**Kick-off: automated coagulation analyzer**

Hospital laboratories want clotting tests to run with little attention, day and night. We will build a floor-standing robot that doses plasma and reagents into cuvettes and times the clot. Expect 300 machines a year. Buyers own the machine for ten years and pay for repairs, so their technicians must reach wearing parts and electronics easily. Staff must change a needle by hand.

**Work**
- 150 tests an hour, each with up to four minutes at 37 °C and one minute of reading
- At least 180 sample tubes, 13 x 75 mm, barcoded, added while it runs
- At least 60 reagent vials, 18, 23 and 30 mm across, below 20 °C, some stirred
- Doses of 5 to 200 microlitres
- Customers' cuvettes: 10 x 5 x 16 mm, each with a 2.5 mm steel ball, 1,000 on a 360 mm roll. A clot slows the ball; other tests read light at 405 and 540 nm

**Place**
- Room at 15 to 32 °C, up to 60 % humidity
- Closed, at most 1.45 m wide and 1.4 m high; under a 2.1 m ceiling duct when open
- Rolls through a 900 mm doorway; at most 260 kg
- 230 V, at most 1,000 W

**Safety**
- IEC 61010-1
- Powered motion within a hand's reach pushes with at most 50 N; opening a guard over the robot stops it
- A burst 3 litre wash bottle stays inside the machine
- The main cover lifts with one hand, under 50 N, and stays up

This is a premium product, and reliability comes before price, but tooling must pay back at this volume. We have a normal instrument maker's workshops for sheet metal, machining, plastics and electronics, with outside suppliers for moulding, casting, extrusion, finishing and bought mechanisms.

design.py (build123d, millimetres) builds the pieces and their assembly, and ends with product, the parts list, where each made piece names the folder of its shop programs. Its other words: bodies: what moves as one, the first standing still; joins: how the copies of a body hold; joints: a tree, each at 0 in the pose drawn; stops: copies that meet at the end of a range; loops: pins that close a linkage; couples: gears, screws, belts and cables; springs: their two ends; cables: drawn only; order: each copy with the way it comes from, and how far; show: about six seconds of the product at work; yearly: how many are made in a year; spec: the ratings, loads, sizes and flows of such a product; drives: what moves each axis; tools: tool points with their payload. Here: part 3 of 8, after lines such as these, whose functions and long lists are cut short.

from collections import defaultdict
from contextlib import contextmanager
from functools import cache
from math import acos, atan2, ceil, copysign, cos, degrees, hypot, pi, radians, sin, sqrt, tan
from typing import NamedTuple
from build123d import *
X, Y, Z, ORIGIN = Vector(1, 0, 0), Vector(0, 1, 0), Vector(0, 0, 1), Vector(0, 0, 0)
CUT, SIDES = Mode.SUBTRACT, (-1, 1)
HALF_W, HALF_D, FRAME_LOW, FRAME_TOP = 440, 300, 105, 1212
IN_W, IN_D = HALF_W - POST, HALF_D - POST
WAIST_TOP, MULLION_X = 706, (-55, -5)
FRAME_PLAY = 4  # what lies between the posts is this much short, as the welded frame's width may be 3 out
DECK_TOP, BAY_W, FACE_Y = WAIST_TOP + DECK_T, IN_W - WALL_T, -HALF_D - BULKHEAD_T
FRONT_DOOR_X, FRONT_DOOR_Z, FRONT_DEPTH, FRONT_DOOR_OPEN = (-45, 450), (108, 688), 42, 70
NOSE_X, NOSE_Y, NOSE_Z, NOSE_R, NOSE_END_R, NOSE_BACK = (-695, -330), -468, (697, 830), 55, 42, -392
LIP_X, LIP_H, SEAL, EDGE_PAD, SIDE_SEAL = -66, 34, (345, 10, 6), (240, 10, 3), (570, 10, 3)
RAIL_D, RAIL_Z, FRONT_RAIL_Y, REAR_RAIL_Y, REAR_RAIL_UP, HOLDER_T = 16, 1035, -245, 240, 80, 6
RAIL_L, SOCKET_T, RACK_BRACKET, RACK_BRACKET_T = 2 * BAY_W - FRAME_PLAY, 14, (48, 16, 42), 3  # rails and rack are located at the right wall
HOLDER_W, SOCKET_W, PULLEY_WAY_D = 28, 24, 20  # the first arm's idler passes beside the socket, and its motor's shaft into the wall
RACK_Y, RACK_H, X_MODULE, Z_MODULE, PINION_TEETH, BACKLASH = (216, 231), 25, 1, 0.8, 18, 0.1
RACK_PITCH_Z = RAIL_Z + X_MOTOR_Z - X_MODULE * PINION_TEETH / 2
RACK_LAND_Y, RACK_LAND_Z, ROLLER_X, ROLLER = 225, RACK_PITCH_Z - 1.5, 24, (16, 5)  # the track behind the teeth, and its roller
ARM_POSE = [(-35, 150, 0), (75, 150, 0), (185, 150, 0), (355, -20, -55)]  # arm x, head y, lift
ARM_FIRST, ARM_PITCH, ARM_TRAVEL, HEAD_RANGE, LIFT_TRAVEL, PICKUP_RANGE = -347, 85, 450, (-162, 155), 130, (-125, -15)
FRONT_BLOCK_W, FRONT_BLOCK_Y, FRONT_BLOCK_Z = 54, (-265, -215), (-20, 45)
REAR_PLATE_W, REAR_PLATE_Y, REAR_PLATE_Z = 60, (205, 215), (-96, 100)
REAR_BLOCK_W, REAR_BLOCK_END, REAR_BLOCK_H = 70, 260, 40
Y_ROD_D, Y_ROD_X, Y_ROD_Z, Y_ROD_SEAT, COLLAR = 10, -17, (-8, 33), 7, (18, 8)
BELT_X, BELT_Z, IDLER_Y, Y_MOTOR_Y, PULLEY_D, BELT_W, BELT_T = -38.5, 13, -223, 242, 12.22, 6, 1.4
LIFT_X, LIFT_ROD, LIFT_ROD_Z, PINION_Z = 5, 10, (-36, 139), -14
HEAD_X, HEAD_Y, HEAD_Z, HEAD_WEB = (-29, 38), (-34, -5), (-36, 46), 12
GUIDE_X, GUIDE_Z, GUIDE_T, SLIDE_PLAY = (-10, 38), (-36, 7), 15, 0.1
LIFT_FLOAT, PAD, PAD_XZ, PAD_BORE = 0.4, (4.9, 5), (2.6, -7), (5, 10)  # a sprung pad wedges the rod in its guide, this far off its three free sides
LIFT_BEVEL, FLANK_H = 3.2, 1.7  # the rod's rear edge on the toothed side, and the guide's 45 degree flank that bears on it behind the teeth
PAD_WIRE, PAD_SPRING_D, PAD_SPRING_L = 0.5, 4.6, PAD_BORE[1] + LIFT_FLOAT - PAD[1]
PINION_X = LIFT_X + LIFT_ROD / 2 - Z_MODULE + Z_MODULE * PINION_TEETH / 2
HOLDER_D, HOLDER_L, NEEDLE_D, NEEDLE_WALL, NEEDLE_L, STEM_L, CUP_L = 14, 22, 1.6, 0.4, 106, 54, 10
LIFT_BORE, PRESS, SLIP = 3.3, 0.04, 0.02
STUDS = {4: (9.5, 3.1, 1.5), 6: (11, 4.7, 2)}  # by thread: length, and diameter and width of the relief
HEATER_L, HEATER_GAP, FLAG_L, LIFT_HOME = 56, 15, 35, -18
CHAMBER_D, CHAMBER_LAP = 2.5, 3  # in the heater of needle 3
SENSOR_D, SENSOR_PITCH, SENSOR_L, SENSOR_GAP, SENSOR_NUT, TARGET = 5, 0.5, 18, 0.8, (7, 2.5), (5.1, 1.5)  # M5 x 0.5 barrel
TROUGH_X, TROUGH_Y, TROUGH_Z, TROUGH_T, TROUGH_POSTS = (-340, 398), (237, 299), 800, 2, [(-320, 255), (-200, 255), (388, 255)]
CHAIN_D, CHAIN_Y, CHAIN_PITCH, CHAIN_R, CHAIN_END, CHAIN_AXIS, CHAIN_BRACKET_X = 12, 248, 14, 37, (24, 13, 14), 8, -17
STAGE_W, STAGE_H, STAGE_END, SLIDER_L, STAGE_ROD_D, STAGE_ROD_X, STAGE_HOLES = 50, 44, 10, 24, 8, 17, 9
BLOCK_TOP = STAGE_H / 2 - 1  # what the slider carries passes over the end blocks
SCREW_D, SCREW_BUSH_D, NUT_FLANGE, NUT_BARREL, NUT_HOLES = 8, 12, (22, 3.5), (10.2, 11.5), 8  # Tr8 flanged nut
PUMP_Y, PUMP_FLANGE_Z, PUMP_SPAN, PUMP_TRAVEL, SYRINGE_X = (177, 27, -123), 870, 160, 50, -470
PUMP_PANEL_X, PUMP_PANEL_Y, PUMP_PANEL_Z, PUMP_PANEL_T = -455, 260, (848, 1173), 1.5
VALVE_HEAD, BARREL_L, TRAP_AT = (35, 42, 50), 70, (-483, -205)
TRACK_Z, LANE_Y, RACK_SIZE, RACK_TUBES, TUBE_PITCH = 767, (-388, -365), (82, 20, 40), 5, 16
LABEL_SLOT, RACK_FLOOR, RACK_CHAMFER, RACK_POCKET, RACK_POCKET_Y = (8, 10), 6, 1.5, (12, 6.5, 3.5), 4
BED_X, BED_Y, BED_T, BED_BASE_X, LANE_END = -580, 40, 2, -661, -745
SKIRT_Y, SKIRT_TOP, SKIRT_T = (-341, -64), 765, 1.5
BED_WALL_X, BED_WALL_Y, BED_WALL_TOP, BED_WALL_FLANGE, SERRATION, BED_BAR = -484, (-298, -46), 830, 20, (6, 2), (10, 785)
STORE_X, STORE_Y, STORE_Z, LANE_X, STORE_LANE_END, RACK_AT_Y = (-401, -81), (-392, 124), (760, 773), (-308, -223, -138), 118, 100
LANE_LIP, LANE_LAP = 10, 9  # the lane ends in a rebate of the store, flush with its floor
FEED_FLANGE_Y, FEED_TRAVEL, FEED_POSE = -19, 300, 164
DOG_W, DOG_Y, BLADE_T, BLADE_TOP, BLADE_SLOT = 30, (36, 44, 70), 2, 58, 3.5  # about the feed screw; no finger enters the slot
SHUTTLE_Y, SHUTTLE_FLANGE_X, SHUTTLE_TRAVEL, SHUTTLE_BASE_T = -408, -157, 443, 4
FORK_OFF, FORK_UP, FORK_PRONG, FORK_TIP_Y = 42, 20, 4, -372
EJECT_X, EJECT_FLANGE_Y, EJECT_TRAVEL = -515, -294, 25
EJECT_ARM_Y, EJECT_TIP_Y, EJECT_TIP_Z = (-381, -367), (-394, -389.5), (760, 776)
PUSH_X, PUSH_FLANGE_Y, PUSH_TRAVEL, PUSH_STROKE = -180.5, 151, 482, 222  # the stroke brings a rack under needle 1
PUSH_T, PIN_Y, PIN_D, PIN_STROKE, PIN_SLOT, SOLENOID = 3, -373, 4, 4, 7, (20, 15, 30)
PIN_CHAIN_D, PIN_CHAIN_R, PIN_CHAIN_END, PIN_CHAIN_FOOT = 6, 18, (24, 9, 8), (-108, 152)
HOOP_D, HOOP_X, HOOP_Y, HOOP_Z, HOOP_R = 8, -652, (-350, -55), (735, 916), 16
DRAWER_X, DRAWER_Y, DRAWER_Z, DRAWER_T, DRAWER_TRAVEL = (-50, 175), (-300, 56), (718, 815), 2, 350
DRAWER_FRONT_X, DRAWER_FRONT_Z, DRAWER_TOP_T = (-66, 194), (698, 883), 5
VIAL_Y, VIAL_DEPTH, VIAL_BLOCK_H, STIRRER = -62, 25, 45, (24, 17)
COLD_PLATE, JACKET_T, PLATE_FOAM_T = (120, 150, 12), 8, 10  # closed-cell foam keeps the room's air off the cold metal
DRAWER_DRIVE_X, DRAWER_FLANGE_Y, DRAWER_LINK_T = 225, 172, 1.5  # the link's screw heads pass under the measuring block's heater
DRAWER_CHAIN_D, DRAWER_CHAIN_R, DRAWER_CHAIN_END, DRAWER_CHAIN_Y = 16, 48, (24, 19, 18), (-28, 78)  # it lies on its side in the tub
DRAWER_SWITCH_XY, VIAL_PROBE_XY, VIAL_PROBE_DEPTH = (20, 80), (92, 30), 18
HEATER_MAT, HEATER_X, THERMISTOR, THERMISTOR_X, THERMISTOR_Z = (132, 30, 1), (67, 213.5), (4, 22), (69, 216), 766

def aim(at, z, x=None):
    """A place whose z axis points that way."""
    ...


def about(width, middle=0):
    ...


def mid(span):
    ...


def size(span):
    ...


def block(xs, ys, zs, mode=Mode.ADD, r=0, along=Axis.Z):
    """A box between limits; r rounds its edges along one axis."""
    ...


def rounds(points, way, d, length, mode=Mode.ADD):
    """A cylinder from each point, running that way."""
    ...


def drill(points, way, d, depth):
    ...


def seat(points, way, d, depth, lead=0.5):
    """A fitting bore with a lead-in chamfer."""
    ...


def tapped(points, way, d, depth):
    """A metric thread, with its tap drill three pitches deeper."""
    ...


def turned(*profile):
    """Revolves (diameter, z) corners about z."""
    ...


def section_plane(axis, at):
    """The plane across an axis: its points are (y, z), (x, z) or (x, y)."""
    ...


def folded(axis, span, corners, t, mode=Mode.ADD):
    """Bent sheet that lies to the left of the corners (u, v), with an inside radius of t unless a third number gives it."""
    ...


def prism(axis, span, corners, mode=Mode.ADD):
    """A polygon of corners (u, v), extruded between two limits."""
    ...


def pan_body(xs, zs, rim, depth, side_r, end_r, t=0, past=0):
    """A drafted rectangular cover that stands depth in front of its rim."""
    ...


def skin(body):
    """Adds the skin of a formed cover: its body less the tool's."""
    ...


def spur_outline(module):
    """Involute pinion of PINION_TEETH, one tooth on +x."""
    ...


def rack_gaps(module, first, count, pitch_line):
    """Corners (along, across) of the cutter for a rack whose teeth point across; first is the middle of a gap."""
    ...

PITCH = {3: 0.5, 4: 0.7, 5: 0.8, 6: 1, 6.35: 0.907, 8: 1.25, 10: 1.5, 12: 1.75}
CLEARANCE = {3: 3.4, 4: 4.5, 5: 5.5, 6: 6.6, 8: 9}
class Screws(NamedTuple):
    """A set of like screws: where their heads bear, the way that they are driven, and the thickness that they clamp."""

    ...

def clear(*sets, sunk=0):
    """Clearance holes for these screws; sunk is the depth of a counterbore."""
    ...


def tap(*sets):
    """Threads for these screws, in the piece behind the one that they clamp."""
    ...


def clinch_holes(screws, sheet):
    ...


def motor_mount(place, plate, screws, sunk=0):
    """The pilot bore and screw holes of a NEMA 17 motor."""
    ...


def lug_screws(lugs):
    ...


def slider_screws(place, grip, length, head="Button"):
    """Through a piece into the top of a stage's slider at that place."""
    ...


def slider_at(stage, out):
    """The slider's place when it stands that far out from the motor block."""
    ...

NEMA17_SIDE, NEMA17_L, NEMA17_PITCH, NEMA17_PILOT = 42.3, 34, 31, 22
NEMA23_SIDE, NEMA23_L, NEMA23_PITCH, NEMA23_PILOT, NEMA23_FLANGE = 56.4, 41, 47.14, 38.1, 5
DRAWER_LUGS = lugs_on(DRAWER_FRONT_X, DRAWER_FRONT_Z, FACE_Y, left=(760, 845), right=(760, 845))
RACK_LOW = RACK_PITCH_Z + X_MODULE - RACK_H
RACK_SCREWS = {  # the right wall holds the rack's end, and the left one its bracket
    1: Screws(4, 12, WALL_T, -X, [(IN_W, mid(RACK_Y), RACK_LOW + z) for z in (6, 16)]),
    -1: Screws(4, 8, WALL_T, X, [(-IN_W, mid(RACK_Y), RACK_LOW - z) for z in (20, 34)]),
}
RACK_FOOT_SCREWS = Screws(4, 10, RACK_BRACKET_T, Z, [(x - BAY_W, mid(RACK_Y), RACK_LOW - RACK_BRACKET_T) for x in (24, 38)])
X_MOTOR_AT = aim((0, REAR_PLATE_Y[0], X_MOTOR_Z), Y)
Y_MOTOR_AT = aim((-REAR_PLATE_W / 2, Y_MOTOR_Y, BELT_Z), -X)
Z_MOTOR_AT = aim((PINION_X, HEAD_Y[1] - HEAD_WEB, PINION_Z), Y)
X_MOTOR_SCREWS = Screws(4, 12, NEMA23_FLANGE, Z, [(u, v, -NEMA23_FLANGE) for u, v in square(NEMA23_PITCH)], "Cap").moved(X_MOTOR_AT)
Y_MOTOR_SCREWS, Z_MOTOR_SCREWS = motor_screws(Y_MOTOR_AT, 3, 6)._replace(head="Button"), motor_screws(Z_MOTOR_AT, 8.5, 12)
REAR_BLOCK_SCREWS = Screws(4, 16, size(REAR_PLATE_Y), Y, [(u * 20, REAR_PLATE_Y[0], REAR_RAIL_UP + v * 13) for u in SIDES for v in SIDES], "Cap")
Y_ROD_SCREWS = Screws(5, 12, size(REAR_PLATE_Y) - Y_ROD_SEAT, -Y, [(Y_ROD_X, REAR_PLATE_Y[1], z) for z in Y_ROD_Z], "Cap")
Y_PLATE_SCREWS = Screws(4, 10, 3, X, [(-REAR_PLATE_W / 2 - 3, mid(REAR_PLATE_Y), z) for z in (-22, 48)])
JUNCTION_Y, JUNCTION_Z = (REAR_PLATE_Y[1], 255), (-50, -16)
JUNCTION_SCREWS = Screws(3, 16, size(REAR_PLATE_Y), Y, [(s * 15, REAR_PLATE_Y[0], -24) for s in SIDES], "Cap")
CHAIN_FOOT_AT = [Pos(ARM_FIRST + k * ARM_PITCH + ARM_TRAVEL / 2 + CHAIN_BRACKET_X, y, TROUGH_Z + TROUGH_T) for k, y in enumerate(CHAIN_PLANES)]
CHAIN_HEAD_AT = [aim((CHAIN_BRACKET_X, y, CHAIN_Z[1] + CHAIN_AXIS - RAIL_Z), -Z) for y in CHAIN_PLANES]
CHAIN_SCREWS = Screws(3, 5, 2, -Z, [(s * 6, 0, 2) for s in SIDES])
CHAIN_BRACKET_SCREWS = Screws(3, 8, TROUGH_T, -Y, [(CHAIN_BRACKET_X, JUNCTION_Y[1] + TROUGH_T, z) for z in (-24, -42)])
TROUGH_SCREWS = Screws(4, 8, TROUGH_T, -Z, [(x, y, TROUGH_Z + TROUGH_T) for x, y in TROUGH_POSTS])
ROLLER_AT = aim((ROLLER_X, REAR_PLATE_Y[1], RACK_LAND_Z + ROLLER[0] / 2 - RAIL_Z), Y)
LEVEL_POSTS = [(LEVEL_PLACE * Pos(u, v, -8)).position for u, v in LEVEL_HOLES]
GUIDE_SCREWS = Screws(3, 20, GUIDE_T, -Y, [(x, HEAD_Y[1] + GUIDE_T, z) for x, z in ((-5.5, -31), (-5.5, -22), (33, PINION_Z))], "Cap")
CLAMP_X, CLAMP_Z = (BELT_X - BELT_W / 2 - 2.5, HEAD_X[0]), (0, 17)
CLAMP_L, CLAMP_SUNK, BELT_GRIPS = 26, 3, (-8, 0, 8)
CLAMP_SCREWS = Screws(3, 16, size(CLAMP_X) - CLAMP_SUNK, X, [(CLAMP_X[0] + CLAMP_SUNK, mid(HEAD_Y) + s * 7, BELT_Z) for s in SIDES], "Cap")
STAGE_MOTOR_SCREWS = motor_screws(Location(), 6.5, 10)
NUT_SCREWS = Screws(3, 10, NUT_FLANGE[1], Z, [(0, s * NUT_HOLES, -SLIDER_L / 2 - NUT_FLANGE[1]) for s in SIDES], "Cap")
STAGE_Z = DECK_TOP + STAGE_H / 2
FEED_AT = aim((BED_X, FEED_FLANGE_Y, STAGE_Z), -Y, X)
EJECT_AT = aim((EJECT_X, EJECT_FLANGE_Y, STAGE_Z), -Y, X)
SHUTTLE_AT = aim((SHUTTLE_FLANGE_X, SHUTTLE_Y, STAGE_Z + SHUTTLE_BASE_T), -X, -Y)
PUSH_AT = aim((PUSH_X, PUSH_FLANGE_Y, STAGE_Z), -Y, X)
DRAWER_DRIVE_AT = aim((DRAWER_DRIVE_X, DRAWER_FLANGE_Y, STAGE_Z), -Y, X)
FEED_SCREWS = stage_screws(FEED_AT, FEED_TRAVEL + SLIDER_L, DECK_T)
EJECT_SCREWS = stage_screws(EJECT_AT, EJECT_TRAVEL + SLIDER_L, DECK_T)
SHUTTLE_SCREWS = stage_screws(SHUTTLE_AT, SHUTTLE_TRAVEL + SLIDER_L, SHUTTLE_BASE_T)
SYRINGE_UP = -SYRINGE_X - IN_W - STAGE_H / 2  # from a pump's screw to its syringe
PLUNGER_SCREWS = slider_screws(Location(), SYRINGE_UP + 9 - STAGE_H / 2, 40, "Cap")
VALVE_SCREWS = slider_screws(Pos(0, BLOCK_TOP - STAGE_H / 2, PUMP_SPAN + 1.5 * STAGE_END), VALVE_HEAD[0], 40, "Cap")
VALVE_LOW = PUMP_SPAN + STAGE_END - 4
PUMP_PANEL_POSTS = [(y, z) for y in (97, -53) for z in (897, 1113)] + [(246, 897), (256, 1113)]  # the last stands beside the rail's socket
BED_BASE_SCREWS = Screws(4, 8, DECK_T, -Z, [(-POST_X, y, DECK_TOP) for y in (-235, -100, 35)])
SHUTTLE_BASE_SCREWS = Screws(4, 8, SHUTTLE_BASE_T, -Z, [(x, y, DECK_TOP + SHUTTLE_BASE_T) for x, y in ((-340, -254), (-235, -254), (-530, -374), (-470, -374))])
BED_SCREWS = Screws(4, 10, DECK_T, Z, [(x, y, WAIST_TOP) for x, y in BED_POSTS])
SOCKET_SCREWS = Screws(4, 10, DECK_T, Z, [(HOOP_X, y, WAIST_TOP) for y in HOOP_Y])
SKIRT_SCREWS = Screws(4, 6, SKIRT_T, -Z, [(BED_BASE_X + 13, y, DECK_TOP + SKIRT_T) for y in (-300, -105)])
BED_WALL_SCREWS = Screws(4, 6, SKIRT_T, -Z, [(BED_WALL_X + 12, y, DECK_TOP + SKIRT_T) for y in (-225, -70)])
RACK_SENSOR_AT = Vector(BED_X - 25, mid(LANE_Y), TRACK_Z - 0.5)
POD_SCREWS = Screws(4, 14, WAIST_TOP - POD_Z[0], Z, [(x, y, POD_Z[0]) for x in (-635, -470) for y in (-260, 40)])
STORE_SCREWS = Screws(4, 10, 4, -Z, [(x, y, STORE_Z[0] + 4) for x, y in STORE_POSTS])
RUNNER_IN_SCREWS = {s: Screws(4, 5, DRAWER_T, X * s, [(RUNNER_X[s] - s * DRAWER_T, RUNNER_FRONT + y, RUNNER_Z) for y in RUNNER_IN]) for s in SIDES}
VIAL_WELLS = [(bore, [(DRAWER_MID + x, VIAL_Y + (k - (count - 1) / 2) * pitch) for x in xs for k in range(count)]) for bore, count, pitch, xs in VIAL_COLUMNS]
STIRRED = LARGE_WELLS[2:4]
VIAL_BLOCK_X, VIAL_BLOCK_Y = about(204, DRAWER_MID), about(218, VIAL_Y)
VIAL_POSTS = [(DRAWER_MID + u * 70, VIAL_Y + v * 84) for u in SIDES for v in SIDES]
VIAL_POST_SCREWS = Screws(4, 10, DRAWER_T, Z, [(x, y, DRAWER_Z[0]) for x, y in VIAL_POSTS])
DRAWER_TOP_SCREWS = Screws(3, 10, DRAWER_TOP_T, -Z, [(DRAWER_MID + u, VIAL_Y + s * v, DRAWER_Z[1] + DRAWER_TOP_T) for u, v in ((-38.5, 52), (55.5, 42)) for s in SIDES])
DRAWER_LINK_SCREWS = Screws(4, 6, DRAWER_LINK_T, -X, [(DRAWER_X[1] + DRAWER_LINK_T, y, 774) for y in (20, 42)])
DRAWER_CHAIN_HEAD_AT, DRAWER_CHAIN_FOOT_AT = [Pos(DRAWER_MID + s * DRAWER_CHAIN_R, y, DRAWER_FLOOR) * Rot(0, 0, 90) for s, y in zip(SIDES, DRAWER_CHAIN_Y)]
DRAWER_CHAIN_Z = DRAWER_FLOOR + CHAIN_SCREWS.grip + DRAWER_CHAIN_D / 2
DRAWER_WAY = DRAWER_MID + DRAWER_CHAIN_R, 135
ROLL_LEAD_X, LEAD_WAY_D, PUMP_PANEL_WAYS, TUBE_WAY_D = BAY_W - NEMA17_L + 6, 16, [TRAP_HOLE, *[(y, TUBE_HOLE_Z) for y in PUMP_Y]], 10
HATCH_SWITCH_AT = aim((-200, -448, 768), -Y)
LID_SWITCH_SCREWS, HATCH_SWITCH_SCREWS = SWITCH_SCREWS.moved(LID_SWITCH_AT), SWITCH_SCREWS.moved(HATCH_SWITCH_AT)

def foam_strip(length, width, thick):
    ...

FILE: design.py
def make_lid_seal():
    """The shut lid rests on it, and squeezes it by a third against the loader housing."""
    return foam_strip(*SEAL)


def make_lid_edge_pad():
    return foam_strip(*EDGE_PAD)


def make_lid_side_seal():
    return foam_strip(*SIDE_SEAL)


# ---------------------------------------------------------------- gantry and arms

X_BUSH, Y_BUSH = (RAIL_D, 28), (Y_ROD_D, 19)  # linear ball bushes: bore and outside


def plain_rod(d, length):
    with BuildPart() as part:
        rounds([ORIGIN], Z, d, length)
    return part.part


def make_rail():
    return plain_rod(RAIL_D, RAIL_L)


def rail_seat(thick, wide):
    block(about(62), about(wide), (0, thick), r=4)
    seat([Z * thick], -Z, RAIL_D + SLIP, thick)
    tapped([(s * 22, 0, thick) for s in SIDES], -Z, 4, thick)


def make_rail_holder():
    """On the right wall; its set screw locates the rail."""
    with BuildPart() as part:
        rail_seat(HOLDER_T, HOLDER_W)
        drill([(0, HOLDER_W / 2, HOLDER_T / 2)], -Y, 3, HOLDER_W / 2)
    return part.part


def make_rail_socket():
    """On the left wall; the rail slides in it, 7 to 13 deep as the frame is wide or narrow."""
    with BuildPart() as part:
        rail_seat(SOCKET_T, SOCKET_W)
    return part.part


RACK_GAPS = int(BAY_W / (pi * X_MODULE)) + 1  # on each side of the gap at x = 0
X_TARGET_AT = Vector(0, REAR_PLATE_Y[1], RACK_LOW + 8 - RAIL_Z)
X_SENSOR_AT = [X_TARGET_AT + Vector(ARM_FIRST + k * ARM_PITCH + 2, SENSOR_GAP, RAIL_Z) for k in range(len(ARM_POSE))]


def make_sensor_target():
    """A steel slug, bonded flush into aluminium for a home sensor to see."""
    return plain_rod(*TARGET)


def make_arm_rack():
    """Each arm's roller runs on the land behind the teeth, so rack and rail sag as one, by 0.2, and the mesh keeps its play. It carries the arms' home sensors."""
    with BuildPart() as part:
        block((BAY_W - RAIL_L, BAY_W), RACK_Y, (RACK_LOW, RACK_LOW + RACK_H))
        block((-BAY_W, BAY_W), (RACK_LAND_Y, RACK_Y[1]), (RACK_LAND_Z, RACK_LOW + RACK_H), CUT)
        prism("y", RACK_Y, rack_gaps(X_MODULE, -RACK_GAPS * pi * X_MODULE, 2 * RACK_GAPS + 1, RACK_PITCH_Z), CUT)
        tap(RACK_SCREWS[1], RACK_FOOT_SCREWS)
        drill(X_SENSOR_AT, Y, SENSOR_D, size(RACK_Y) + 1)
    return part.part


def make_rack_bracket():
    """Carries the rack's left end; its slot takes up the frame's width."""
    reach, wide, drop = RACK_BRACKET
    with BuildPart() as part:
        folded("y", about(wide, mid(RACK_Y)), [(reach - BAY_W, RACK_LOW), (-BAY_W, RACK_LOW), (-BAY_W, RACK_LOW - drop)], RACK_BRACKET_T)
        tap(RACK_SCREWS[-1])
        screws = [x for x, _, _ in RACK_FOOT_SCREWS.points]
        with BuildSketch(section_plane("z", RACK_LOW)):
            with Locations((mid(screws), mid(RACK_Y))):
                SlotCenterToCenter(size(screws) + 2 * (FRAME_PLAY - 1), CLEARANCE[4])
        extrude(amount=-RACK_BRACKET_T, mode=CUT)
    return part.part


ROD_GRIP_Y = FRONT_BLOCK_Y[1] - 5


def make_front_block():
    """Set screws lock it on the head rods, once it has found its place on the front rail."""
    with BuildPart() as part:
        block(about(FRONT_BLOCK_W), FRONT_BLOCK_Y, FRONT_BLOCK_Z, r=3, along=Axis.X)
        seat([(FRONT_BLOCK_W / 2, FRONT_RAIL_Y, 0)], -X, X_BUSH[1] + SLIP, FRONT_BLOCK_W)
        seat([(Y_ROD_X, FRONT_BLOCK_Y[1], z) for z in Y_ROD_Z], -Y, Y_ROD_D + SLIP, 12)
        for s, face, rod in zip(SIDES, FRONT_BLOCK_Z, Y_ROD_Z):
            drill([(Y_ROD_X, ROD_GRIP_Y, face)], -Z * s, 3, abs(face - rod))
        tapped([(-FRONT_BLOCK_W / 2, IDLER_Y, BELT_Z)], X, 4, 9)
    return part.part


FLAG_AT = Vector(24, HEAD_Y[1] + GUIDE_T, 1)  # a steel post on the head, which the home sensor sees at the rear stop
Y_SENSOR_AT = FLAG_AT + Y * (HEAD_RANGE[1] + FLAG_L + SENSOR_GAP)


def make_rear_plate():
    with BuildPart() as part:
        block(about(REAR_PLATE_W), REAR_PLATE_Y, REAR_PLATE_Z, r=3, along=Axis.Y)
        drill([X_MOTOR_AT.position], Y, NEMA23_PILOT + 0.1, size(REAR_PLATE_Y))
        seat([(Y_ROD_X, REAR_PLATE_Y[0], z) for z in Y_ROD_Z], Y, Y_ROD_D + SLIP, Y_ROD_SEAT)
        clear(REAR_BLOCK_SCREWS, Y_ROD_SCREWS, JUNCTION_SCREWS)
        tap(Y_PLATE_SCREWS)
        tapped([Vector(p) + Y * NEMA23_FLANGE for p in X_MOTOR_SCREWS.points], Y, 4, size(REAR_PLATE_Y))
        tapped([ROLLER_AT.position], -Y, 4, size(REAR_PLATE_Y))
        drill([(FLAG_AT.X, REAR_PLATE_Y[1], FLAG_AT.Z)], -Y, SENSOR_D, size(REAR_PLATE_Y))
        drill([X_TARGET_AT], -Y, TARGET[0] + 0.1, TARGET[1])
    return part.part


def make_rear_block():
    with BuildPart() as part:
        block(about(REAR_BLOCK_W), (REAR_PLATE_Y[1], REAR_BLOCK_END), about(REAR_BLOCK_H, REAR_RAIL_UP), r=3, along=Axis.X)
        seat([(REAR_BLOCK_W / 2, REAR_RAIL_Y, REAR_RAIL_UP)], -X, X_BUSH[1] + SLIP, REAR_BLOCK_W)
        tap(REAR_BLOCK_SCREWS)
    return part.part


def make_head_motor_plate():
    """It slides on its slots to tension the belt."""
    with BuildPart() as part:
        block(about(3, -REAR_PLATE_W / 2 - 1.5), (REAR_PLATE_Y[0] - 2, Y_MOTOR_Y + 23), (-30, 56), r=3, along=Axis.X)
        motor_mount(Y_MOTOR_AT, 3, Y_MOTOR_SCREWS)
        with BuildSketch(section_plane("x", -REAR_PLATE_W / 2)):
            with Locations(*[(y, z) for _, y, z in Y_PLATE_SCREWS.points]):
                SlotCenterToCenter(3, CLEARANCE[4])
        extrude(amount=-3, mode=CUT)
    return part.part


def make_cable_trough():
    low = TROUGH_Z
    with BuildPart() as part:
        folded("x", TROUGH_X, [(TROUGH_Y[0], low + 18), (TROUGH_Y[0], low), (TROUGH_Y[1], low)], TROUGH_T)
        clear(TROUGH_SCREWS)
        tap(*[CHAIN_SCREWS.moved(at) for at in CHAIN_FOOT_AT])
    return part.part


def make_chain_bracket():
    """Hangs from the junction box; its foot has a place for each arm's chain."""
    y, foot = JUNCTION_Y[1], CHAIN_HEAD_AT[0].position.Z
    with BuildPart() as part:
        folded("x", about(CHAIN_END[0], CHAIN_BRACKET_X), [(y, JUNCTION_Z[1] - 2), (y, JUNCTION_Z[0] - 4), (TROUGH_Y[0], foot), (TROUGH_Y[1] - 2, foot)], TROUGH_T)
        clear(CHAIN_BRACKET_SCREWS)
        tapped([p for at in CHAIN_HEAD_AT for p in CHAIN_SCREWS.moved(at).points], Z, CHAIN_SCREWS.d, CHAIN_SCREWS.grip + TROUGH_T)
    return part.part


Y_ROD_SPAN = (FRONT_BLOCK_Y[1] - 10, REAR_PLATE_Y[0] + Y_ROD_SEAT)


def make_head_rod():
    with BuildPart() as part:
        rounds([ORIGIN], Z, Y_ROD_D, size(Y_ROD_SPAN))
        tapped([ORIGIN], Z, 5, 11)
    return part.part


PAD_AT = Vector(PAD_XZ[0], HEAD_Y[1], PAD_XZ[1])


def make_head():
    motor_side = PINION_X - NEMA17_SIDE / 2 - 0.75
    with BuildPart() as part:
        block(HEAD_X, HEAD_Y, HEAD_Z, r=2, along=Axis.Y)
        block((motor_side, HEAD_X[1]), (HEAD_Y[0], HEAD_Y[1] - HEAD_WEB), HEAD_Z, CUT)
        block((motor_side, HEAD_X[1] + 9), HEAD_Y, (GUIDE_Z[1] + 2, HEAD_Z[1] + 9), CUT, 6, Axis.Y)
        seat([(Y_ROD_X, HEAD_Y[0], z) for z in Y_ROD_Z], Y, Y_BUSH[1] + SLIP, size(HEAD_Y))
        motor_mount(Z_MOTOR_AT, HEAD_WEB, Z_MOTOR_SCREWS, sunk=4)
        tap(GUIDE_SCREWS, CLAMP_SCREWS)
        seat([PAD_AT], -Y, *PAD_BORE, 0.3)
    return part.part


def make_guide_pad():
    """The sprung third face of the lift's guide; it slides on the rod with its end at z = 0."""
    d, length = PAD
    with BuildPart() as part:
        turned((0, 0), (d - 0.6, 0), (d, -0.3), (d, -length), (0, -length))
    return part.part


def make_pad_spring():
    with BuildPart() as part:
        rounds([ORIGIN], Z, PAD_SPRING_D, PAD_SPRING_L)
        drill([ORIGIN], Z, PAD_SPRING_D - 2 * PAD_WIRE, PAD_SPRING_L)
    return part.part


LIFT_BACK_Y = HEAD_Y[1] + LIFT_FLOAT + LIFT_ROD
GUIDE_SLOT_X, GUIDE_FLOOR_Y = (LIFT_X - LIFT_ROD / 2, LIFT_X + LIFT_ROD / 2 + LIFT_FLOAT), LIFT_BACK_Y + LIFT_FLOAT
FLANK_X = LIFT_X + LIFT_ROD / 2 - LIFT_BEVEL - LIFT_FLOAT  # where it leaves the floor
Z_SENSOR_AT = Vector(LIFT_X - LIFT_BEVEL / 2, LIFT_BACK_Y + SENSOR_GAP, -29)
Z_TARGET_AT = Vector(-LIFT_BEVEL / 2, LIFT_ROD / 2, Z_SENSOR_AT.Z - LIFT_HOME - LIFT_ROD_Z[0])


def make_lift_guide():
    """The rod bears on the slot's left wall and on the flank; floor, right wall and the step behind the teeth stand clear."""
    ys, (left, right), step_y = (HEAD_Y[1], HEAD_Y[1] + GUIDE_T), GUIDE_SLOT_X, GUIDE_FLOOR_Y - FLANK_H
    with BuildPart() as part:
        block(GUIDE_X, ys, GUIDE_Z, r=2, along=Axis.Y)
        prism("z", GUIDE_Z, [(left, ys[0]), (right, ys[0]), (right, step_y), (FLANK_X + FLANK_H, step_y), (FLANK_X, GUIDE_FLOOR_Y), (left, GUIDE_FLOOR_Y)], CUT)
        drill([(PINION_X, ys[0], PINION_Z)], Y, 18, GUIDE_T)
        clear(GUIDE_SCREWS)
        drill([(Z_SENSOR_AT.X, ys[1], Z_SENSOR_AT.Z)], -Y, SENSOR_D, GUIDE_T - LIFT_ROD)
        tapped(LEVEL_POSTS, -Z, 3, 7)
        tapped([FLAG_AT], -Y, 4, 8)
    return part.part


LIFT_GAPS, LIFT_FIRST_GAP = 60, PINION_Z - LIFT_ROD_Z[0] - 2 * pi * Z_MODULE


def make_lift_rod():
    """Square with one edge bevelled, hollow for the needle's tube, with a rack on its +x face and the home sensor's target in its back."""
    with BuildPart() as part:
        block(about(LIFT_ROD), about(LIFT_ROD), (0, size(LIFT_ROD_Z)))
        chamfer(part.edges().filter_by(Axis.Z).sort_by(Axis(ORIGIN, X + Y))[-1], LIFT_BEVEL)
        prism("y", about(LIFT_ROD), [(x, z) for z, x in rack_gaps(Z_MODULE, LIFT_FIRST_GAP, LIFT_GAPS, LIFT_ROD / 2 - Z_MODULE)], CUT)
        drill([ORIGIN], Z, LIFT_BORE, size(LIFT_ROD_Z))
        tapped([ORIGIN], Z, 6, STUDS[6][0] + 1)
        drill([Z * size(LIFT_ROD_Z)], -Z, 4, STUDS[4][0] + 1.5)
        drill([Z_TARGET_AT], -Y, TARGET[0] + 0.1, TARGET[1])
    return part.part


def pinion(module, bore, hub, teeth):
    """Hub toward the motor; hub is its diameter and start, teeth their span along the shaft."""
    outline = spur_outline(module)
    with BuildPart() as part:
        rounds([Z * hub[1]], Z, hub[0], teeth[0] - hub[1])
        extrude(Plane.XY.offset(teeth[0]) * outline, size(teeth), dir=Z)
        seat([Z * hub[1]], Z, bore, teeth[1] - hub[1], 0.3)
        drill([(0, hub[0] / 2, SET_SCREW_Z)], -Y, 3, hub[0] / 2)
    return part.part


SET_SCREW_Z, NEMA17_SHAFT, NEMA23_SHAFT = 7, (5, 24), (6.35, 21)
ARM_TEETH, LIFT_TEETH = (RACK_Y[0] - REAR_PLATE_Y[0], NEMA23_SHAFT[1]), (HEAD_WEB + 0.5, HEAD_WEB + LIFT_ROD)


def make_arm_pinion():
    return pinion(X_MODULE, NEMA23_SHAFT[0] + SLIP, (15, 3), ARM_TEETH)


def make_lift_pinion():
    return pinion(Z_MODULE, NEMA17_SHAFT[0] + SLIP, (12, 3), LIFT_TEETH)


BELT_RUN = BELT_Z - PULLEY_D / 2  # the toothed side of the lower run

def make_belt_clamp():
    with BuildPart() as part:
        block(CLAMP_X, about(CLAMP_L, mid(HEAD_Y)), CLAMP_Z)
        block((CLAMP_X[0], BELT_X + BELT_W / 2), about(CLAMP_L, mid(HEAD_Y)), (BELT_RUN - 1.6, BELT_RUN), CUT)
        clear(CLAMP_SCREWS, sunk=CLAMP_SUNK)
        drill([(BELT_X, mid(HEAD_Y) + y, CLAMP_Z[0]) for y in BELT_GRIPS], Z, 3, BELT_RUN - 1.6)
    return part.part


def stud(d, z, way):
    """Profile of a stud with its relief, from a shoulder at z outward."""
    length, neck, relief = STUDS[d]
    return [(neck, z), (neck, z + way * relief), (d, z + way * relief), (d, z + way * (length - 0.5)), (d - 1, z + way * length)]


def make_lift_cap():
    """Lower stop of the lift; the tube passes through it."""
    with BuildPart() as part:
        turned((NEEDLE_D + 0.1, -STUDS[4][0]), (NEEDLE_D + 0.1, 8), (HOLDER_D - 1, 8), (HOLDER_D, 7.5), (HOLDER_D, 0), *stud(4, 0, -1))
    return part.part


def make_needle_holder():
    """Insulates the needle for level sensing. The tube passes through it and ends in a flange on the floor of a 1/4-28 port, where the needle's nut squeezes it."""
    with BuildPart() as part:
        turned((NEEDLE_D + 0.1, STUDS[6][0]), (NEEDLE_D + 0.1, -HOLDER_L), (HOLDER_D - 3, -HOLDER_L), (HOLDER_D, 6 - HOLDER_L), (HOLDER_D, 0), *stud(6, 0, 1))
        tapped([Z * -HOLDER_L], Z, PORT, PORT_THREAD)
    return part.part


def capillary(d, length):
    with BuildPart() as part:
        rounds([ORIGIN], -Z, d, length)
        drill([ORIGIN], -Z, d - 2 * NEEDLE_WALL, length)
    return part.part


def make_needle():
    """Swaged into its nut; the two are changed as one, by hand."""
    return capillary(NEEDLE_D, NEEDLE_L)


NEEDLE_END_L = (NEEDLE_L - HEATER_L) / 2


def make_needle_end():
    """Shank and tip of needle 3."""
    return capillary(NEEDLE_D, NEEDLE_END_L)


def make_needle_chamber():
    """Holds 127 microlitres inside the heater, so a whole dose comes to 37 C in the 3 s between vial and cuvette."""
    return capillary(CHAMBER_D, HEATER_L + 2 * CHAMBER_LAP)


PICKUP_HEAD = (30, 18, 32)


def make_pickup_stem():
    with BuildPart() as part:
        turned((0, STUDS[6][0]), (0, -STEM_L - STUDS[4][0]), *stud(4, -STEM_L, -1)[::-1], (6, -STEM_L), (6, -8), (HOLDER_D, -4), (HOLDER_D, 0), *stud(6, 0, 1))
    return part.part


def make_pickup_head():
    """Suction enters by the port beside the stem."""
    w, d, h = PICKUP_HEAD
    with BuildPart() as part:
        block(about(w), about(d), (-h, 0), r=3)
        tapped([ORIGIN], -Z, 4, STUDS[4][0] + 1)
        tapped([(9, 0, 0)], -Z, 5, 6)
        tapped([(0, 0, -h)], Z, 5, 6)
        drill([(9, 0, 0)], -Z, 2.5, 22)
        drill([(0, 0, -h)], Z, 2.5, 16)
        drill([(w / 2, 0, -19)], -X, 2.5, w / 2 + 3)
        drill([(w / 2, 0, -19)], -X, 3, 4.5)
    return part.part


# ---------------------------------------------------------------- screw stages


def stage_block(inner):
    """An end of a stage, with the rod seats in its face at z = inner."""
    block(about(STAGE_W), (-STAGE_H / 2, BLOCK_TOP), (0, STAGE_END), r=2)
    seat([(s * STAGE_ROD_X, 0, inner) for s in SIDES], Z if inner == 0 else -Z, STAGE_ROD_D + SLIP, STAGE_END - 2)
    tapped([(s * STAGE_HOLES, -STAGE_H / 2, STAGE_END / 2) for s in SIDES], Y, 4, 8)


def make_stage_motor_block():
    """Its home sensor sees the head of a screw of the nut, 3 mm before the slider meets it."""
    with BuildPart() as part:
        stage_block(STAGE_END)
        motor_mount(Location(), STAGE_END, STAGE_MOTOR_SCREWS, sunk=4)
        drill([(0, BLOCK_TOP, STAGE_END / 2)], -Y, SENSOR_D, BLOCK_TOP)
    return part.part


def make_stage_end_block():
    with BuildPart() as part:
        stage_block(0)
        seat([ORIGIN], Z, SCREW_BUSH_D, STAGE_END)
        tapped([(s * STAGE_HOLES, BLOCK_TOP, STAGE_END / 2) for s in SIDES], -Y, 4, 8)
    return part.part


def make_stage_slider():
    low = -SLIDER_L / 2
    with BuildPart() as part:
        block(about(STAGE_W), (2 - STAGE_H / 2, STAGE_H / 2), about(SLIDER_L), r=2)
        seat([(s * STAGE_ROD_X, 0, low) for s in SIDES], Z, STAGE_ROD_D + SLIDE_PLAY, SLIDER_L)
        seat([Z * low], Z, NUT_BARREL[0] + 0.2, SLIDER_L)
        tap(NUT_SCREWS)
        tapped([(s * STAGE_HOLES, STAGE_H / 2, 0) for s in SIDES], -Y, 4, 11.5)
    return part.part


def stage_rod(span):
    return plain_rod(STAGE_ROD_D, span + 2 * (STAGE_END - 2) - 0.2)


def make_pump_rod():
    return stage_rod(PUMP_SPAN)


def make_feed_rod():
    return stage_rod(FEED_TRAVEL + SLIDER_L)


def make_eject_rod():
    return stage_rod(EJECT_TRAVEL + SLIDER_L)


def make_shuttle_rod():
    return stage_rod(SHUTTLE_TRAVEL + SLIDER_L)


def make_store_rod():
    return stage_rod(PUSH_TRAVEL + SLIDER_L)


def make_drawer_rod():
    return stage_rod(DRAWER_TRAVEL + SLIDER_L)


# ---------------------------------------------------------------- syringe pumps

PORT, PORT_THREAD = 6.35, 7  # 1/4-28 fluid port; what screws into it seals on its floor
PORT_DEPTH = PORT_THREAD + 3 * PITCH[PORT]
VALVE_PORT_Z, GAUGE_PORT_Z, GAUGE, NEEDLE_NUT = VALVE_LOW + 33, VALVE_LOW + 22, (14, 26), (9, 8)
NEEDLE_TOP = PORT_DEPTH - HOLDER_L  # under the lift rod


def make_plunger_arm():
    with BuildPart() as part:
        block(about(28), (STAGE_H / 2, SYRINGE_UP + 9), about(12), r=2)
        clear(PLUNGER_SCREWS)
        tapped([(0, SYRINGE_UP, 6)], -Z, 3, 12)
    return part.part


def make_valve_head():
    """Syringe below, needle line above, wash valve at the side; the pressure sensor behind stops the stroke at 5 bar, when a clot blocks the needle."""
    deep, wide, high = VALVE_HEAD
    with BuildPart() as part:
        block(about(wide), (BLOCK_TOP, BLOCK_TOP + deep), (VALVE_LOW, VALVE_LOW + high), r=3)
        clear(VALVE_SCREWS)
        tapped([(0, SYRINGE_UP, VALVE_LOW)], Z, PORT, PORT_THREAD)
        tapped([(0, SYRINGE_UP, VALVE_LOW + high)], -Z, PORT, PORT_THREAD)
        tapped([(wide / 2, SYRINGE_UP, VALVE_PORT_Z)], -X, PORT, PORT_THREAD)
        drill([(0, SYRINGE_UP, VALVE_LOW)], Z, 3, high / 2 + 1)
        drill([(0, SYRINGE_UP, VALVE_LOW + high)], -Z, 2.5, high / 2 + 1)
        drill([(wide / 2, SYRINGE_UP, VALVE_PORT_Z)], -X, 2.5, wide / 2 + 3)
        tapped([(0, BLOCK_TOP, GAUGE_PORT_Z)], Y, PORT, PORT_THREAD)
        drill([(0, BLOCK_TOP, GAUGE_PORT_Z)], Y, 2, SYRINGE_UP - BLOCK_TOP)
    return part.part


PUMP_PANEL_SCREWS = Screws(3, 6, PUMP_PANEL_T, X, [(PUMP_PANEL_X - PUMP_PANEL_T, y, z) for y, z in PUMP_PANEL_POSTS])


def make_pump_panel():
    xs, low = (PUMP_PANEL_X - 2, PUMP_PANEL_X + 1), PUMP_PANEL_Z[0]
    with BuildPart() as part:
        folded("y", (-243, 209), [(PUMP_PANEL_X - 53, low), (PUMP_PANEL_X, low), (PUMP_PANEL_X, low + 20)], PUMP_PANEL_T)  # drip shelf
        block((PUMP_PANEL_X - PUMP_PANEL_T, PUMP_PANEL_X), about(2 * PUMP_PANEL_Y), (low + 10, PUMP_PANEL_Z[1]), r=3, along=Axis.X)
        block(xs, (-PUMP_PANEL_Y - 9, -203), (1057, PUMP_PANEL_Z[1] + 9), CUT, 3, Axis.X)
        for y in PUMP_Y:
            block(xs, (y - 27, y + 60), (1005, 1102), CUT, 2, Axis.X)
            block(xs, about(34, y), (low + 20, 1020), CUT, 2, Axis.X)
        clear(PUMP_PANEL_SCREWS)
        drill([(PUMP_PANEL_X, y, z) for y, z in PUMP_PANEL_WAYS], -X, TUBE_WAY_D, PUMP_PANEL_T)
    return part.part


# ---------------------------------------------------------------- loader and store

FEED_SLIDER, SHUTTLE_SLIDER = slider_at(FEED_AT, FEED_POSE), slider_at(SHUTTLE_AT, SHUTTLE_TRAVEL)
PUSH_SLIDER, DRAWER_SLIDER = slider_at(PUSH_AT, PUSH_TRAVEL), slider_at(DRAWER_DRIVE_AT, 0)
BLADE_SCREWS = slider_screws(Location(), BLADE_T, 8)
FEED_DOG_SCREWS = Screws(4, 12, BLADE_T, -X, [(DOG_W / 2 + BLADE_T, BLADE_TOP - 5, s * 6) for s in SIDES])
PUSH_PLATE_SCREWS, DRAWER_SLIDER_SCREWS = slider_screws(PUSH_SLIDER, PUSH_T, 12), slider_screws(DRAWER_SLIDER, DRAWER_LINK_T, 10)
FORK_POSTS, FINGER_SCREWS = slider_screws(SHUTTLE_SLIDER, 0, 6).points, slider_screws(Pos(0, 0, FORK_UP) * SHUTTLE_SLIDER, PUSH_T, 8)
PUSH_PLATE_Z = PUSH_SLIDER.position.Z + STAGE_H / 2
EJECT_SLIDER = slider_at(EJECT_AT, EJECT_TRAVEL)
EJECT_FINGER_SCREWS = BLADE_SCREWS.moved(EJECT_SLIDER)
SOLENOID_AT = [Pos(x, PIN_Y, PUSH_PLATE_Z) for x in LANE_X]
SOLENOID_SCREWS = Screws(3, 6, PUSH_T, -Z, [(s * 6.5, 0, PUSH_T) for s in SIDES])
PIN_CHAIN_HEAD_AT = aim((PIN_CHAIN_FOOT[0], PUSH_SLIDER.position.Y, PUSH_PLATE_Z), -Z, Y)
LANE_W = RACK_SIZE[0] + 1


def make_bed_base():
    zs = (WAIST_TOP, DECK_TOP)
    with BuildPart() as part:
        block((BED_BASE_X, -IN_W - 2), (3 - IN_D, 55), zs, r=4)
        block((BED_BASE_X, -HALF_W - 6), (NOSE_BACK + 8, 0), zs, r=16)
        clear(BED_BASE_SCREWS, FEED_SCREWS, EJECT_SCREWS, BED_SCREWS, SOCKET_SCREWS)
        tap(SHUTTLE_BASE_SCREWS, POD_SCREWS, SKIRT_SCREWS, BED_WALL_SCREWS)
    return part.part


def make_bed_skirt():
    with BuildPart() as part:
        folded("y", SKIRT_Y, [(BED_BASE_X, SKIRT_TOP), (BED_BASE_X, DECK_TOP), (BED_BASE_X + 21, DECK_TOP)], SKIRT_T)
        clear(SKIRT_SCREWS)
        drill([(BED_BASE_X, SKIRT_Y[1] - 10, SKIRT_TOP - 10)], X, 3, SKIRT_T)
    return part.part


def make_bed_wall():
    """Parts the rack bed from the cables behind it; its top flange is serrated."""
    (y0, y1), edge, (pitch, deep) = BED_WALL_Y, BED_WALL_X - BED_WALL_FLANGE, SERRATION
    teeth = [(edge + deep * (k % 2), y0 + k * pitch / 2) for k in range(int(2 * (y1 - y0) / pitch) + 1)]
    with BuildPart() as part:
        folded("y", BED_WALL_Y, [(edge, BED_WALL_TOP - SKIRT_T), (BED_WALL_X, BED_WALL_TOP - SKIRT_T), (BED_WALL_X, DECK_TOP), (BED_WALL_X + BED_WALL_FLANGE, DECK_TOP)], SKIRT_T)
        prism("z", (BED_WALL_TOP - 2 * SKIRT_T, BED_WALL_TOP + 1), [(edge - 1, y0), *teeth, (edge - 1, y1)], CUT)
        block((BED_WALL_X - 1, -IN_W), (y0 - 10, -245), (WAIST_TOP - 10, 745), CUT, 4, Axis.X)  # for the ejector's lead
        clear(BED_WALL_SCREWS)
    return part.part


def make_bed_bar():
    return plain_rod(BED_BAR[0], size(BED_WALL_Y))


def make_shuttle_base():
    """Its upturned tab carries the hatch switch."""
    zs, (x, y, z) = (DECK_TOP, DECK_TOP + SHUTTLE_BASE_T), HATCH_SWITCH_AT.position
    with BuildPart() as part:
        block((-646, SHUTTLE_FLANGE_X + 3), (SHUTTLE_Y - 20, -379), zs, r=4)
        block((-646, -300), (SHUTTLE_Y - 20, -366), zs, r=4)
        block((-360, PUSH_X - 32), (SHUTTLE_Y, -244), zs, r=4)
        folded("x", about(50, x), [(y, z + 14), (y, DECK_TOP), (SHUTTLE_Y, DECK_TOP)], SHUTTLE_BASE_T)
        clear(SHUTTLE_BASE_SCREWS, SHUTTLE_SCREWS)
        tap(HATCH_SWITCH_SCREWS)
    return part.part


def make_rack_bed():
    """The tray that racks stand on, and the lane that leads them into the store and back."""
    low, xs = TRACK_Z - BED_T, about(RACK_SIZE[0] + 2 + 2 * BED_T, BED_X)
    with BuildPart() as part:
        folded("y", (LANE_Y[1] + 6, BED_Y), [(xs[0], low + 16), (xs[0], low), (xs[1], low), (xs[1], low + 16)], BED_T)
        folded("x", (LANE_END + 5, STORE_X[0] + LANE_LAP), [(LANE_Y[0] - BED_T, TRACK_Z + LANE_LIP), (LANE_Y[0] - BED_T, low), (LANE_Y[1], low)], BED_T)
        block(about(RACK_SIZE[0] - 6, BED_X), (LANE_Y[1] - 1, LANE_Y[1] + 9), (low, TRACK_Z))
        block(about(BLADE_SLOT, BED_X + (DOG_W + BLADE_T) / 2), about(FEED_TRAVEL + SLIDER_L + 4, slider_at(FEED_AT, FEED_TRAVEL / 2).position.Y), (low, TRACK_Z), CUT, 1.5)
        block(about(BLADE_SLOT, BED_X), (EJECT_TIP_Y[0], EJECT_ARM_Y[1] + EJECT_TRAVEL + 2), (low, TRACK_Z + LANE_LIP), CUT, 1.5)
        drill([(RACK_SENSOR_AT.X, RACK_SENSOR_AT.Y, low)], Z, SENSOR_D, BED_T)
    return part.part


def make_bed_post():
    with BuildPart() as part:
        rounds([ORIGIN], Z, 10, TRACK_Z - BED_T - DECK_TOP)
        tapped([ORIGIN], Z, 4, 9)
    return part.part


def make_lane_tab():
    with BuildPart() as part:
        block((LANE_END, NOSE_X[0] - 1), (NOSE_BACK - 2, LANE_Y[1] + 3), (752, 790), r=2, along=Axis.Y)
        block((LANE_END - 1, NOSE_X[0]), (LANE_Y[0] - BED_T, LANE_Y[1] + 4), (TRACK_Z - BED_T, 799), CUT)
    return part.part


def make_feed_dog():
    """Pushes the row of racks until the lane's sensor sees the first; in its slider's coordinates."""
    low, shoulder, top = DOG_Y
    with BuildPart() as part:
        prism("x", about(DOG_W), [(low, -27), (shoulder, -27), (top, -6), (top, 6), (shoulder, 27), (low, 27)])
        tap(FEED_DOG_SCREWS)
    return part.part


def make_dog_blade():
    """Reaches from the slider through the bed's slot to the dog."""
    side = DOG_W / 2 + BLADE_T
    with BuildPart() as part:
        folded("z", about(SLIDER_L), [(-DOG_W / 2, STAGE_H / 2), (side, STAGE_H / 2), (side, BLADE_TOP)], BLADE_T)
        clear(BLADE_SCREWS, FEED_DOG_SCREWS)
    return part.part


def make_shuttle_finger():
    """A fork that takes a rack along the lane, into the store and out again."""
    x, low = SHUTTLE_SLIDER.position.X, SHUTTLE_SLIDER.position.Z + STAGE_H / 2 + FORK_UP
    zs = (low, low + PUSH_T)
    with BuildPart() as part:
        block(about(LANE_W + 2 * FORK_PRONG, x + FORK_OFF), (SHUTTLE_Y - 4, FORK_TIP_Y), zs, r=1.5)
        block(about(16, x), (SHUTTLE_Y - 15, LANE_Y[0] - 4), zs, r=3)
        block(about(LANE_W, x + FORK_OFF), (LANE_Y[0] - 1, LANE_Y[1]), zs, CUT, 1)
        clear(FINGER_SCREWS)
    return part.part


def make_eject_finger():
    """Waits in the lane's lip, under the fork. It pushes a finished rack out of the fork on to the tray, and those before it move on toward the rear."""
    low, blade = STAGE_Z + STAGE_H / 2, about(BLADE_T, BED_X)
    with BuildPart() as part:
        folded("y", EJECT_ARM_Y, [(blade[0], TRACK_Z - 1), (blade[0], low), (EJECT_X, low)], BLADE_T)
        block(about(34, EJECT_X), (EJECT_ARM_Y[0], EJECT_SLIDER.position.Y + 9), (low, low + BLADE_T), r=3)
        block(blade, (EJECT_TIP_Y[0], EJECT_ARM_Y[1]), (EJECT_TIP_Z[0], TRACK_Z - 1))
        block(blade, EJECT_TIP_Y, EJECT_TIP_Z)
        clear(EJECT_FINGER_SCREWS)
    return part.part


def make_push_plate():
    """Runs under the store, with a solenoid under each lane. One pin at a time rises into a rack, and takes it to any place in its lane or back to the fork."""
    with BuildPart() as part:
        block((LANE_X[0] - 12, PIN_CHAIN_FOOT[0] + 6), (PIN_Y - 8, PUSH_SLIDER.position.Y + SLIDER_L / 2), (PUSH_PLATE_Z, PUSH_PLATE_Z + PUSH_T), r=3)
        clear(PUSH_PLATE_SCREWS, *[SOLENOID_SCREWS.moved(at) for at in SOLENOID_AT])
        drill([at.position for at in SOLENOID_AT], Z, PIN_D + 0.2, PUSH_T)
        tap(CHAIN_SCREWS.moved(PIN_CHAIN_HEAD_AT))
    return part.part


def make_rack_store():
    """Three lanes, each with 14 places in reach of needle 1. Their front ends, 9 places each, take the racks that stand before a finished one while it is drawn out."""
    with BuildPart() as part:
        block(STORE_X, STORE_Y, STORE_Z)
        for x in LANE_X:
            block(about(LANE_W, x), (LANE_Y[0] + 4, STORE_LANE_END), (TRACK_Z, STORE_Z[1]), CUT, 7.5)
            block(about(PIN_SLOT, x), (PIN_Y - PIN_D, PIN_Y + PUSH_TRAVEL + PIN_D), STORE_Z, CUT, 3.2)
        block(STORE_X, LANE_Y, (TRACK_Z, STORE_Z[1]), CUT)
        block(about(2 * LANE_LAP + 1, STORE_X[0]), (STORE_Y[0] - 10, LANE_Y[1] + 8), (TRACK_Z - BED_T, STORE_Z[1]), CUT, 7.5)
        clear(STORE_SCREWS, sunk=STORE_Z[1] - STORE_Z[0] - STORE_SCREWS.grip)
    return part.part


TUBE_X = [(k - (RACK_TUBES - 1) / 2) * TUBE_PITCH for k in range(RACK_TUBES)]


def rack_body():
    (w, d, h), (long, wide, deep) = RACK_SIZE, RACK_POCKET
    with BuildPart() as part:
        block(about(w), about(d), (0, h), r=3)
        chamfer(part.faces().sort_by(Axis.Z)[0].edges(), RACK_CHAMFER)
        seat([(x, 0, h) for x in TUBE_X], -Z, 13.5, h - RACK_FLOOR)  # for 13 x 75 sample tubes
        block(about(long), about(wide, RACK_POCKET_Y), (0, deep), CUT, 2.1)  # for the store's pin
    return part.part


def make_sample_rack():
    """A slot shows each tube's label to the reader."""
    (_, d, h), (wide, low) = RACK_SIZE, LABEL_SLOT
    with BuildPart() as part:
        add(rack_body())
        for x in TUBE_X:
            block(about(wide, x), (d / 4, d / 2), (low, h + wide), CUT, 3.5, Axis.Y)
    return part.part


def make_guard_hoop():
    with BuildPart() as part:
        with BuildLine():
            path = FilletPolyline((0, HOOP_Y[0], HOOP_Z[0]), (0, HOOP_Y[0], HOOP_Z[1]), (0, HOOP_Y[1], HOOP_Z[1]), (0, HOOP_Y[1], HOOP_Z[0]), radius=HOOP_R)
        with BuildSketch(Plane.XY.offset(HOOP_Z[0])):
            with Locations((0, HOOP_Y[0])):
                Circle(HOOP_D / 2)
        sweep(path=path)
    return part.part


def make_hoop_socket():
    high = TRACK_Z - DECK_TOP
    with BuildPart() as part:
        rounds([ORIGIN], Z, 14, high)
        seat([Z * high], -Z, HOOP_D + 0.5, TRACK_Z - HOOP_Z[0])
        tapped([ORIGIN], Z, 4, 9)
    return part.part


# ---------------------------------------------------------------- reagent drawer, shut


def make_drawer_tub():
    (x0, x1), (z0, z1) = DRAWER_X, DRAWER_Z
    with BuildPart() as part:
        folded("y", DRAWER_Y, [(x0, z1), (x0, z0), (x1, z0), (x1, z1)], DRAWER_T)
        clear(*RUNNER_IN_SCREWS.values(), VIAL_POST_SCREWS)
        clinch_holes(DRAWER_LINK_SCREWS, DRAWER_T)
        tap(CHAIN_SCREWS.moved(DRAWER_CHAIN_HEAD_AT))
    return part.part


def make_drawer_face():
    with BuildPart() as part:
        block(about(size(DRAWER_FRONT_X) - 14, mid(DRAWER_FRONT_X)), (FACE_Y, DRAWER_Y[0]), (DRAWER_Z[0] - 5, DRAWER_FRONT_Z[1] - 18), r=4, along=Axis.Y)
        clear(lug_screws(DRAWER_LUGS))
    return part.part


def make_drawer_back():
    with BuildPart() as part:
        block(DRAWER_X, (DRAWER_Y[1], DRAWER_Y[1] + DRAWER_T), DRAWER_Z, r=4, along=Axis.Y)
        block(about(DRAWER_CHAIN_D + 9, DRAWER_WAY[0]), (DRAWER_Y[1], DRAWER_Y[1] + DRAWER_T), (DECK_TOP, DRAWER_CHAIN_Z + 14), CUT, 4, Axis.Y)  # the chain passes here
    return part.part


def drawer_front_body(*inside):
    return pan_body(DRAWER_FRONT_X, DRAWER_FRONT_Z, FACE_Y, FRONT_DEPTH, 7, 5, *inside)


def make_drawer_front():
    with BuildPart() as part:
        skin(drawer_front_body)
    return part.part


def make_vial_block():
    """Seventy wells in three sizes, two of them stirred; a vial stands 12 or more proud of the drawer's top."""
    # The operator scans each vial and names its well
    top = DRAWER_Z[1]
    with BuildPart() as part:
        block(VIAL_BLOCK_X, VIAL_BLOCK_Y, (top - VIAL_BLOCK_H, top), r=6)
        for bore, wells in VIAL_WELLS:
            drill([(x, y, top) for x, y in wells], -Z, bore, VIAL_DEPTH)
        drill([(x, y, top - VIAL_BLOCK_H) for x, y in STIRRED], Z, STIRRER[0] + 0.5, STIRRER[1])
        drill([(*VIAL_PROBE_XY, top - VIAL_BLOCK_H)], Z, THERMISTOR[0] + 0.1, VIAL_PROBE_DEPTH)
        tapped([(x, y, top - VIAL_BLOCK_H) for x, y in VIAL_POSTS], Z, 4, 7)
        tap(DRAWER_TOP_SCREWS)
    return part.part


def make_side_foam():
    """Four of these are stuck round the vial block, by the face at z = 0; the link's clinch nuts press into the right one."""
    with BuildPart() as part:
        block(about(size(VIAL_BLOCK_Y)), about(VIAL_BLOCK_H), (0, JACKET_T))
    return part.part
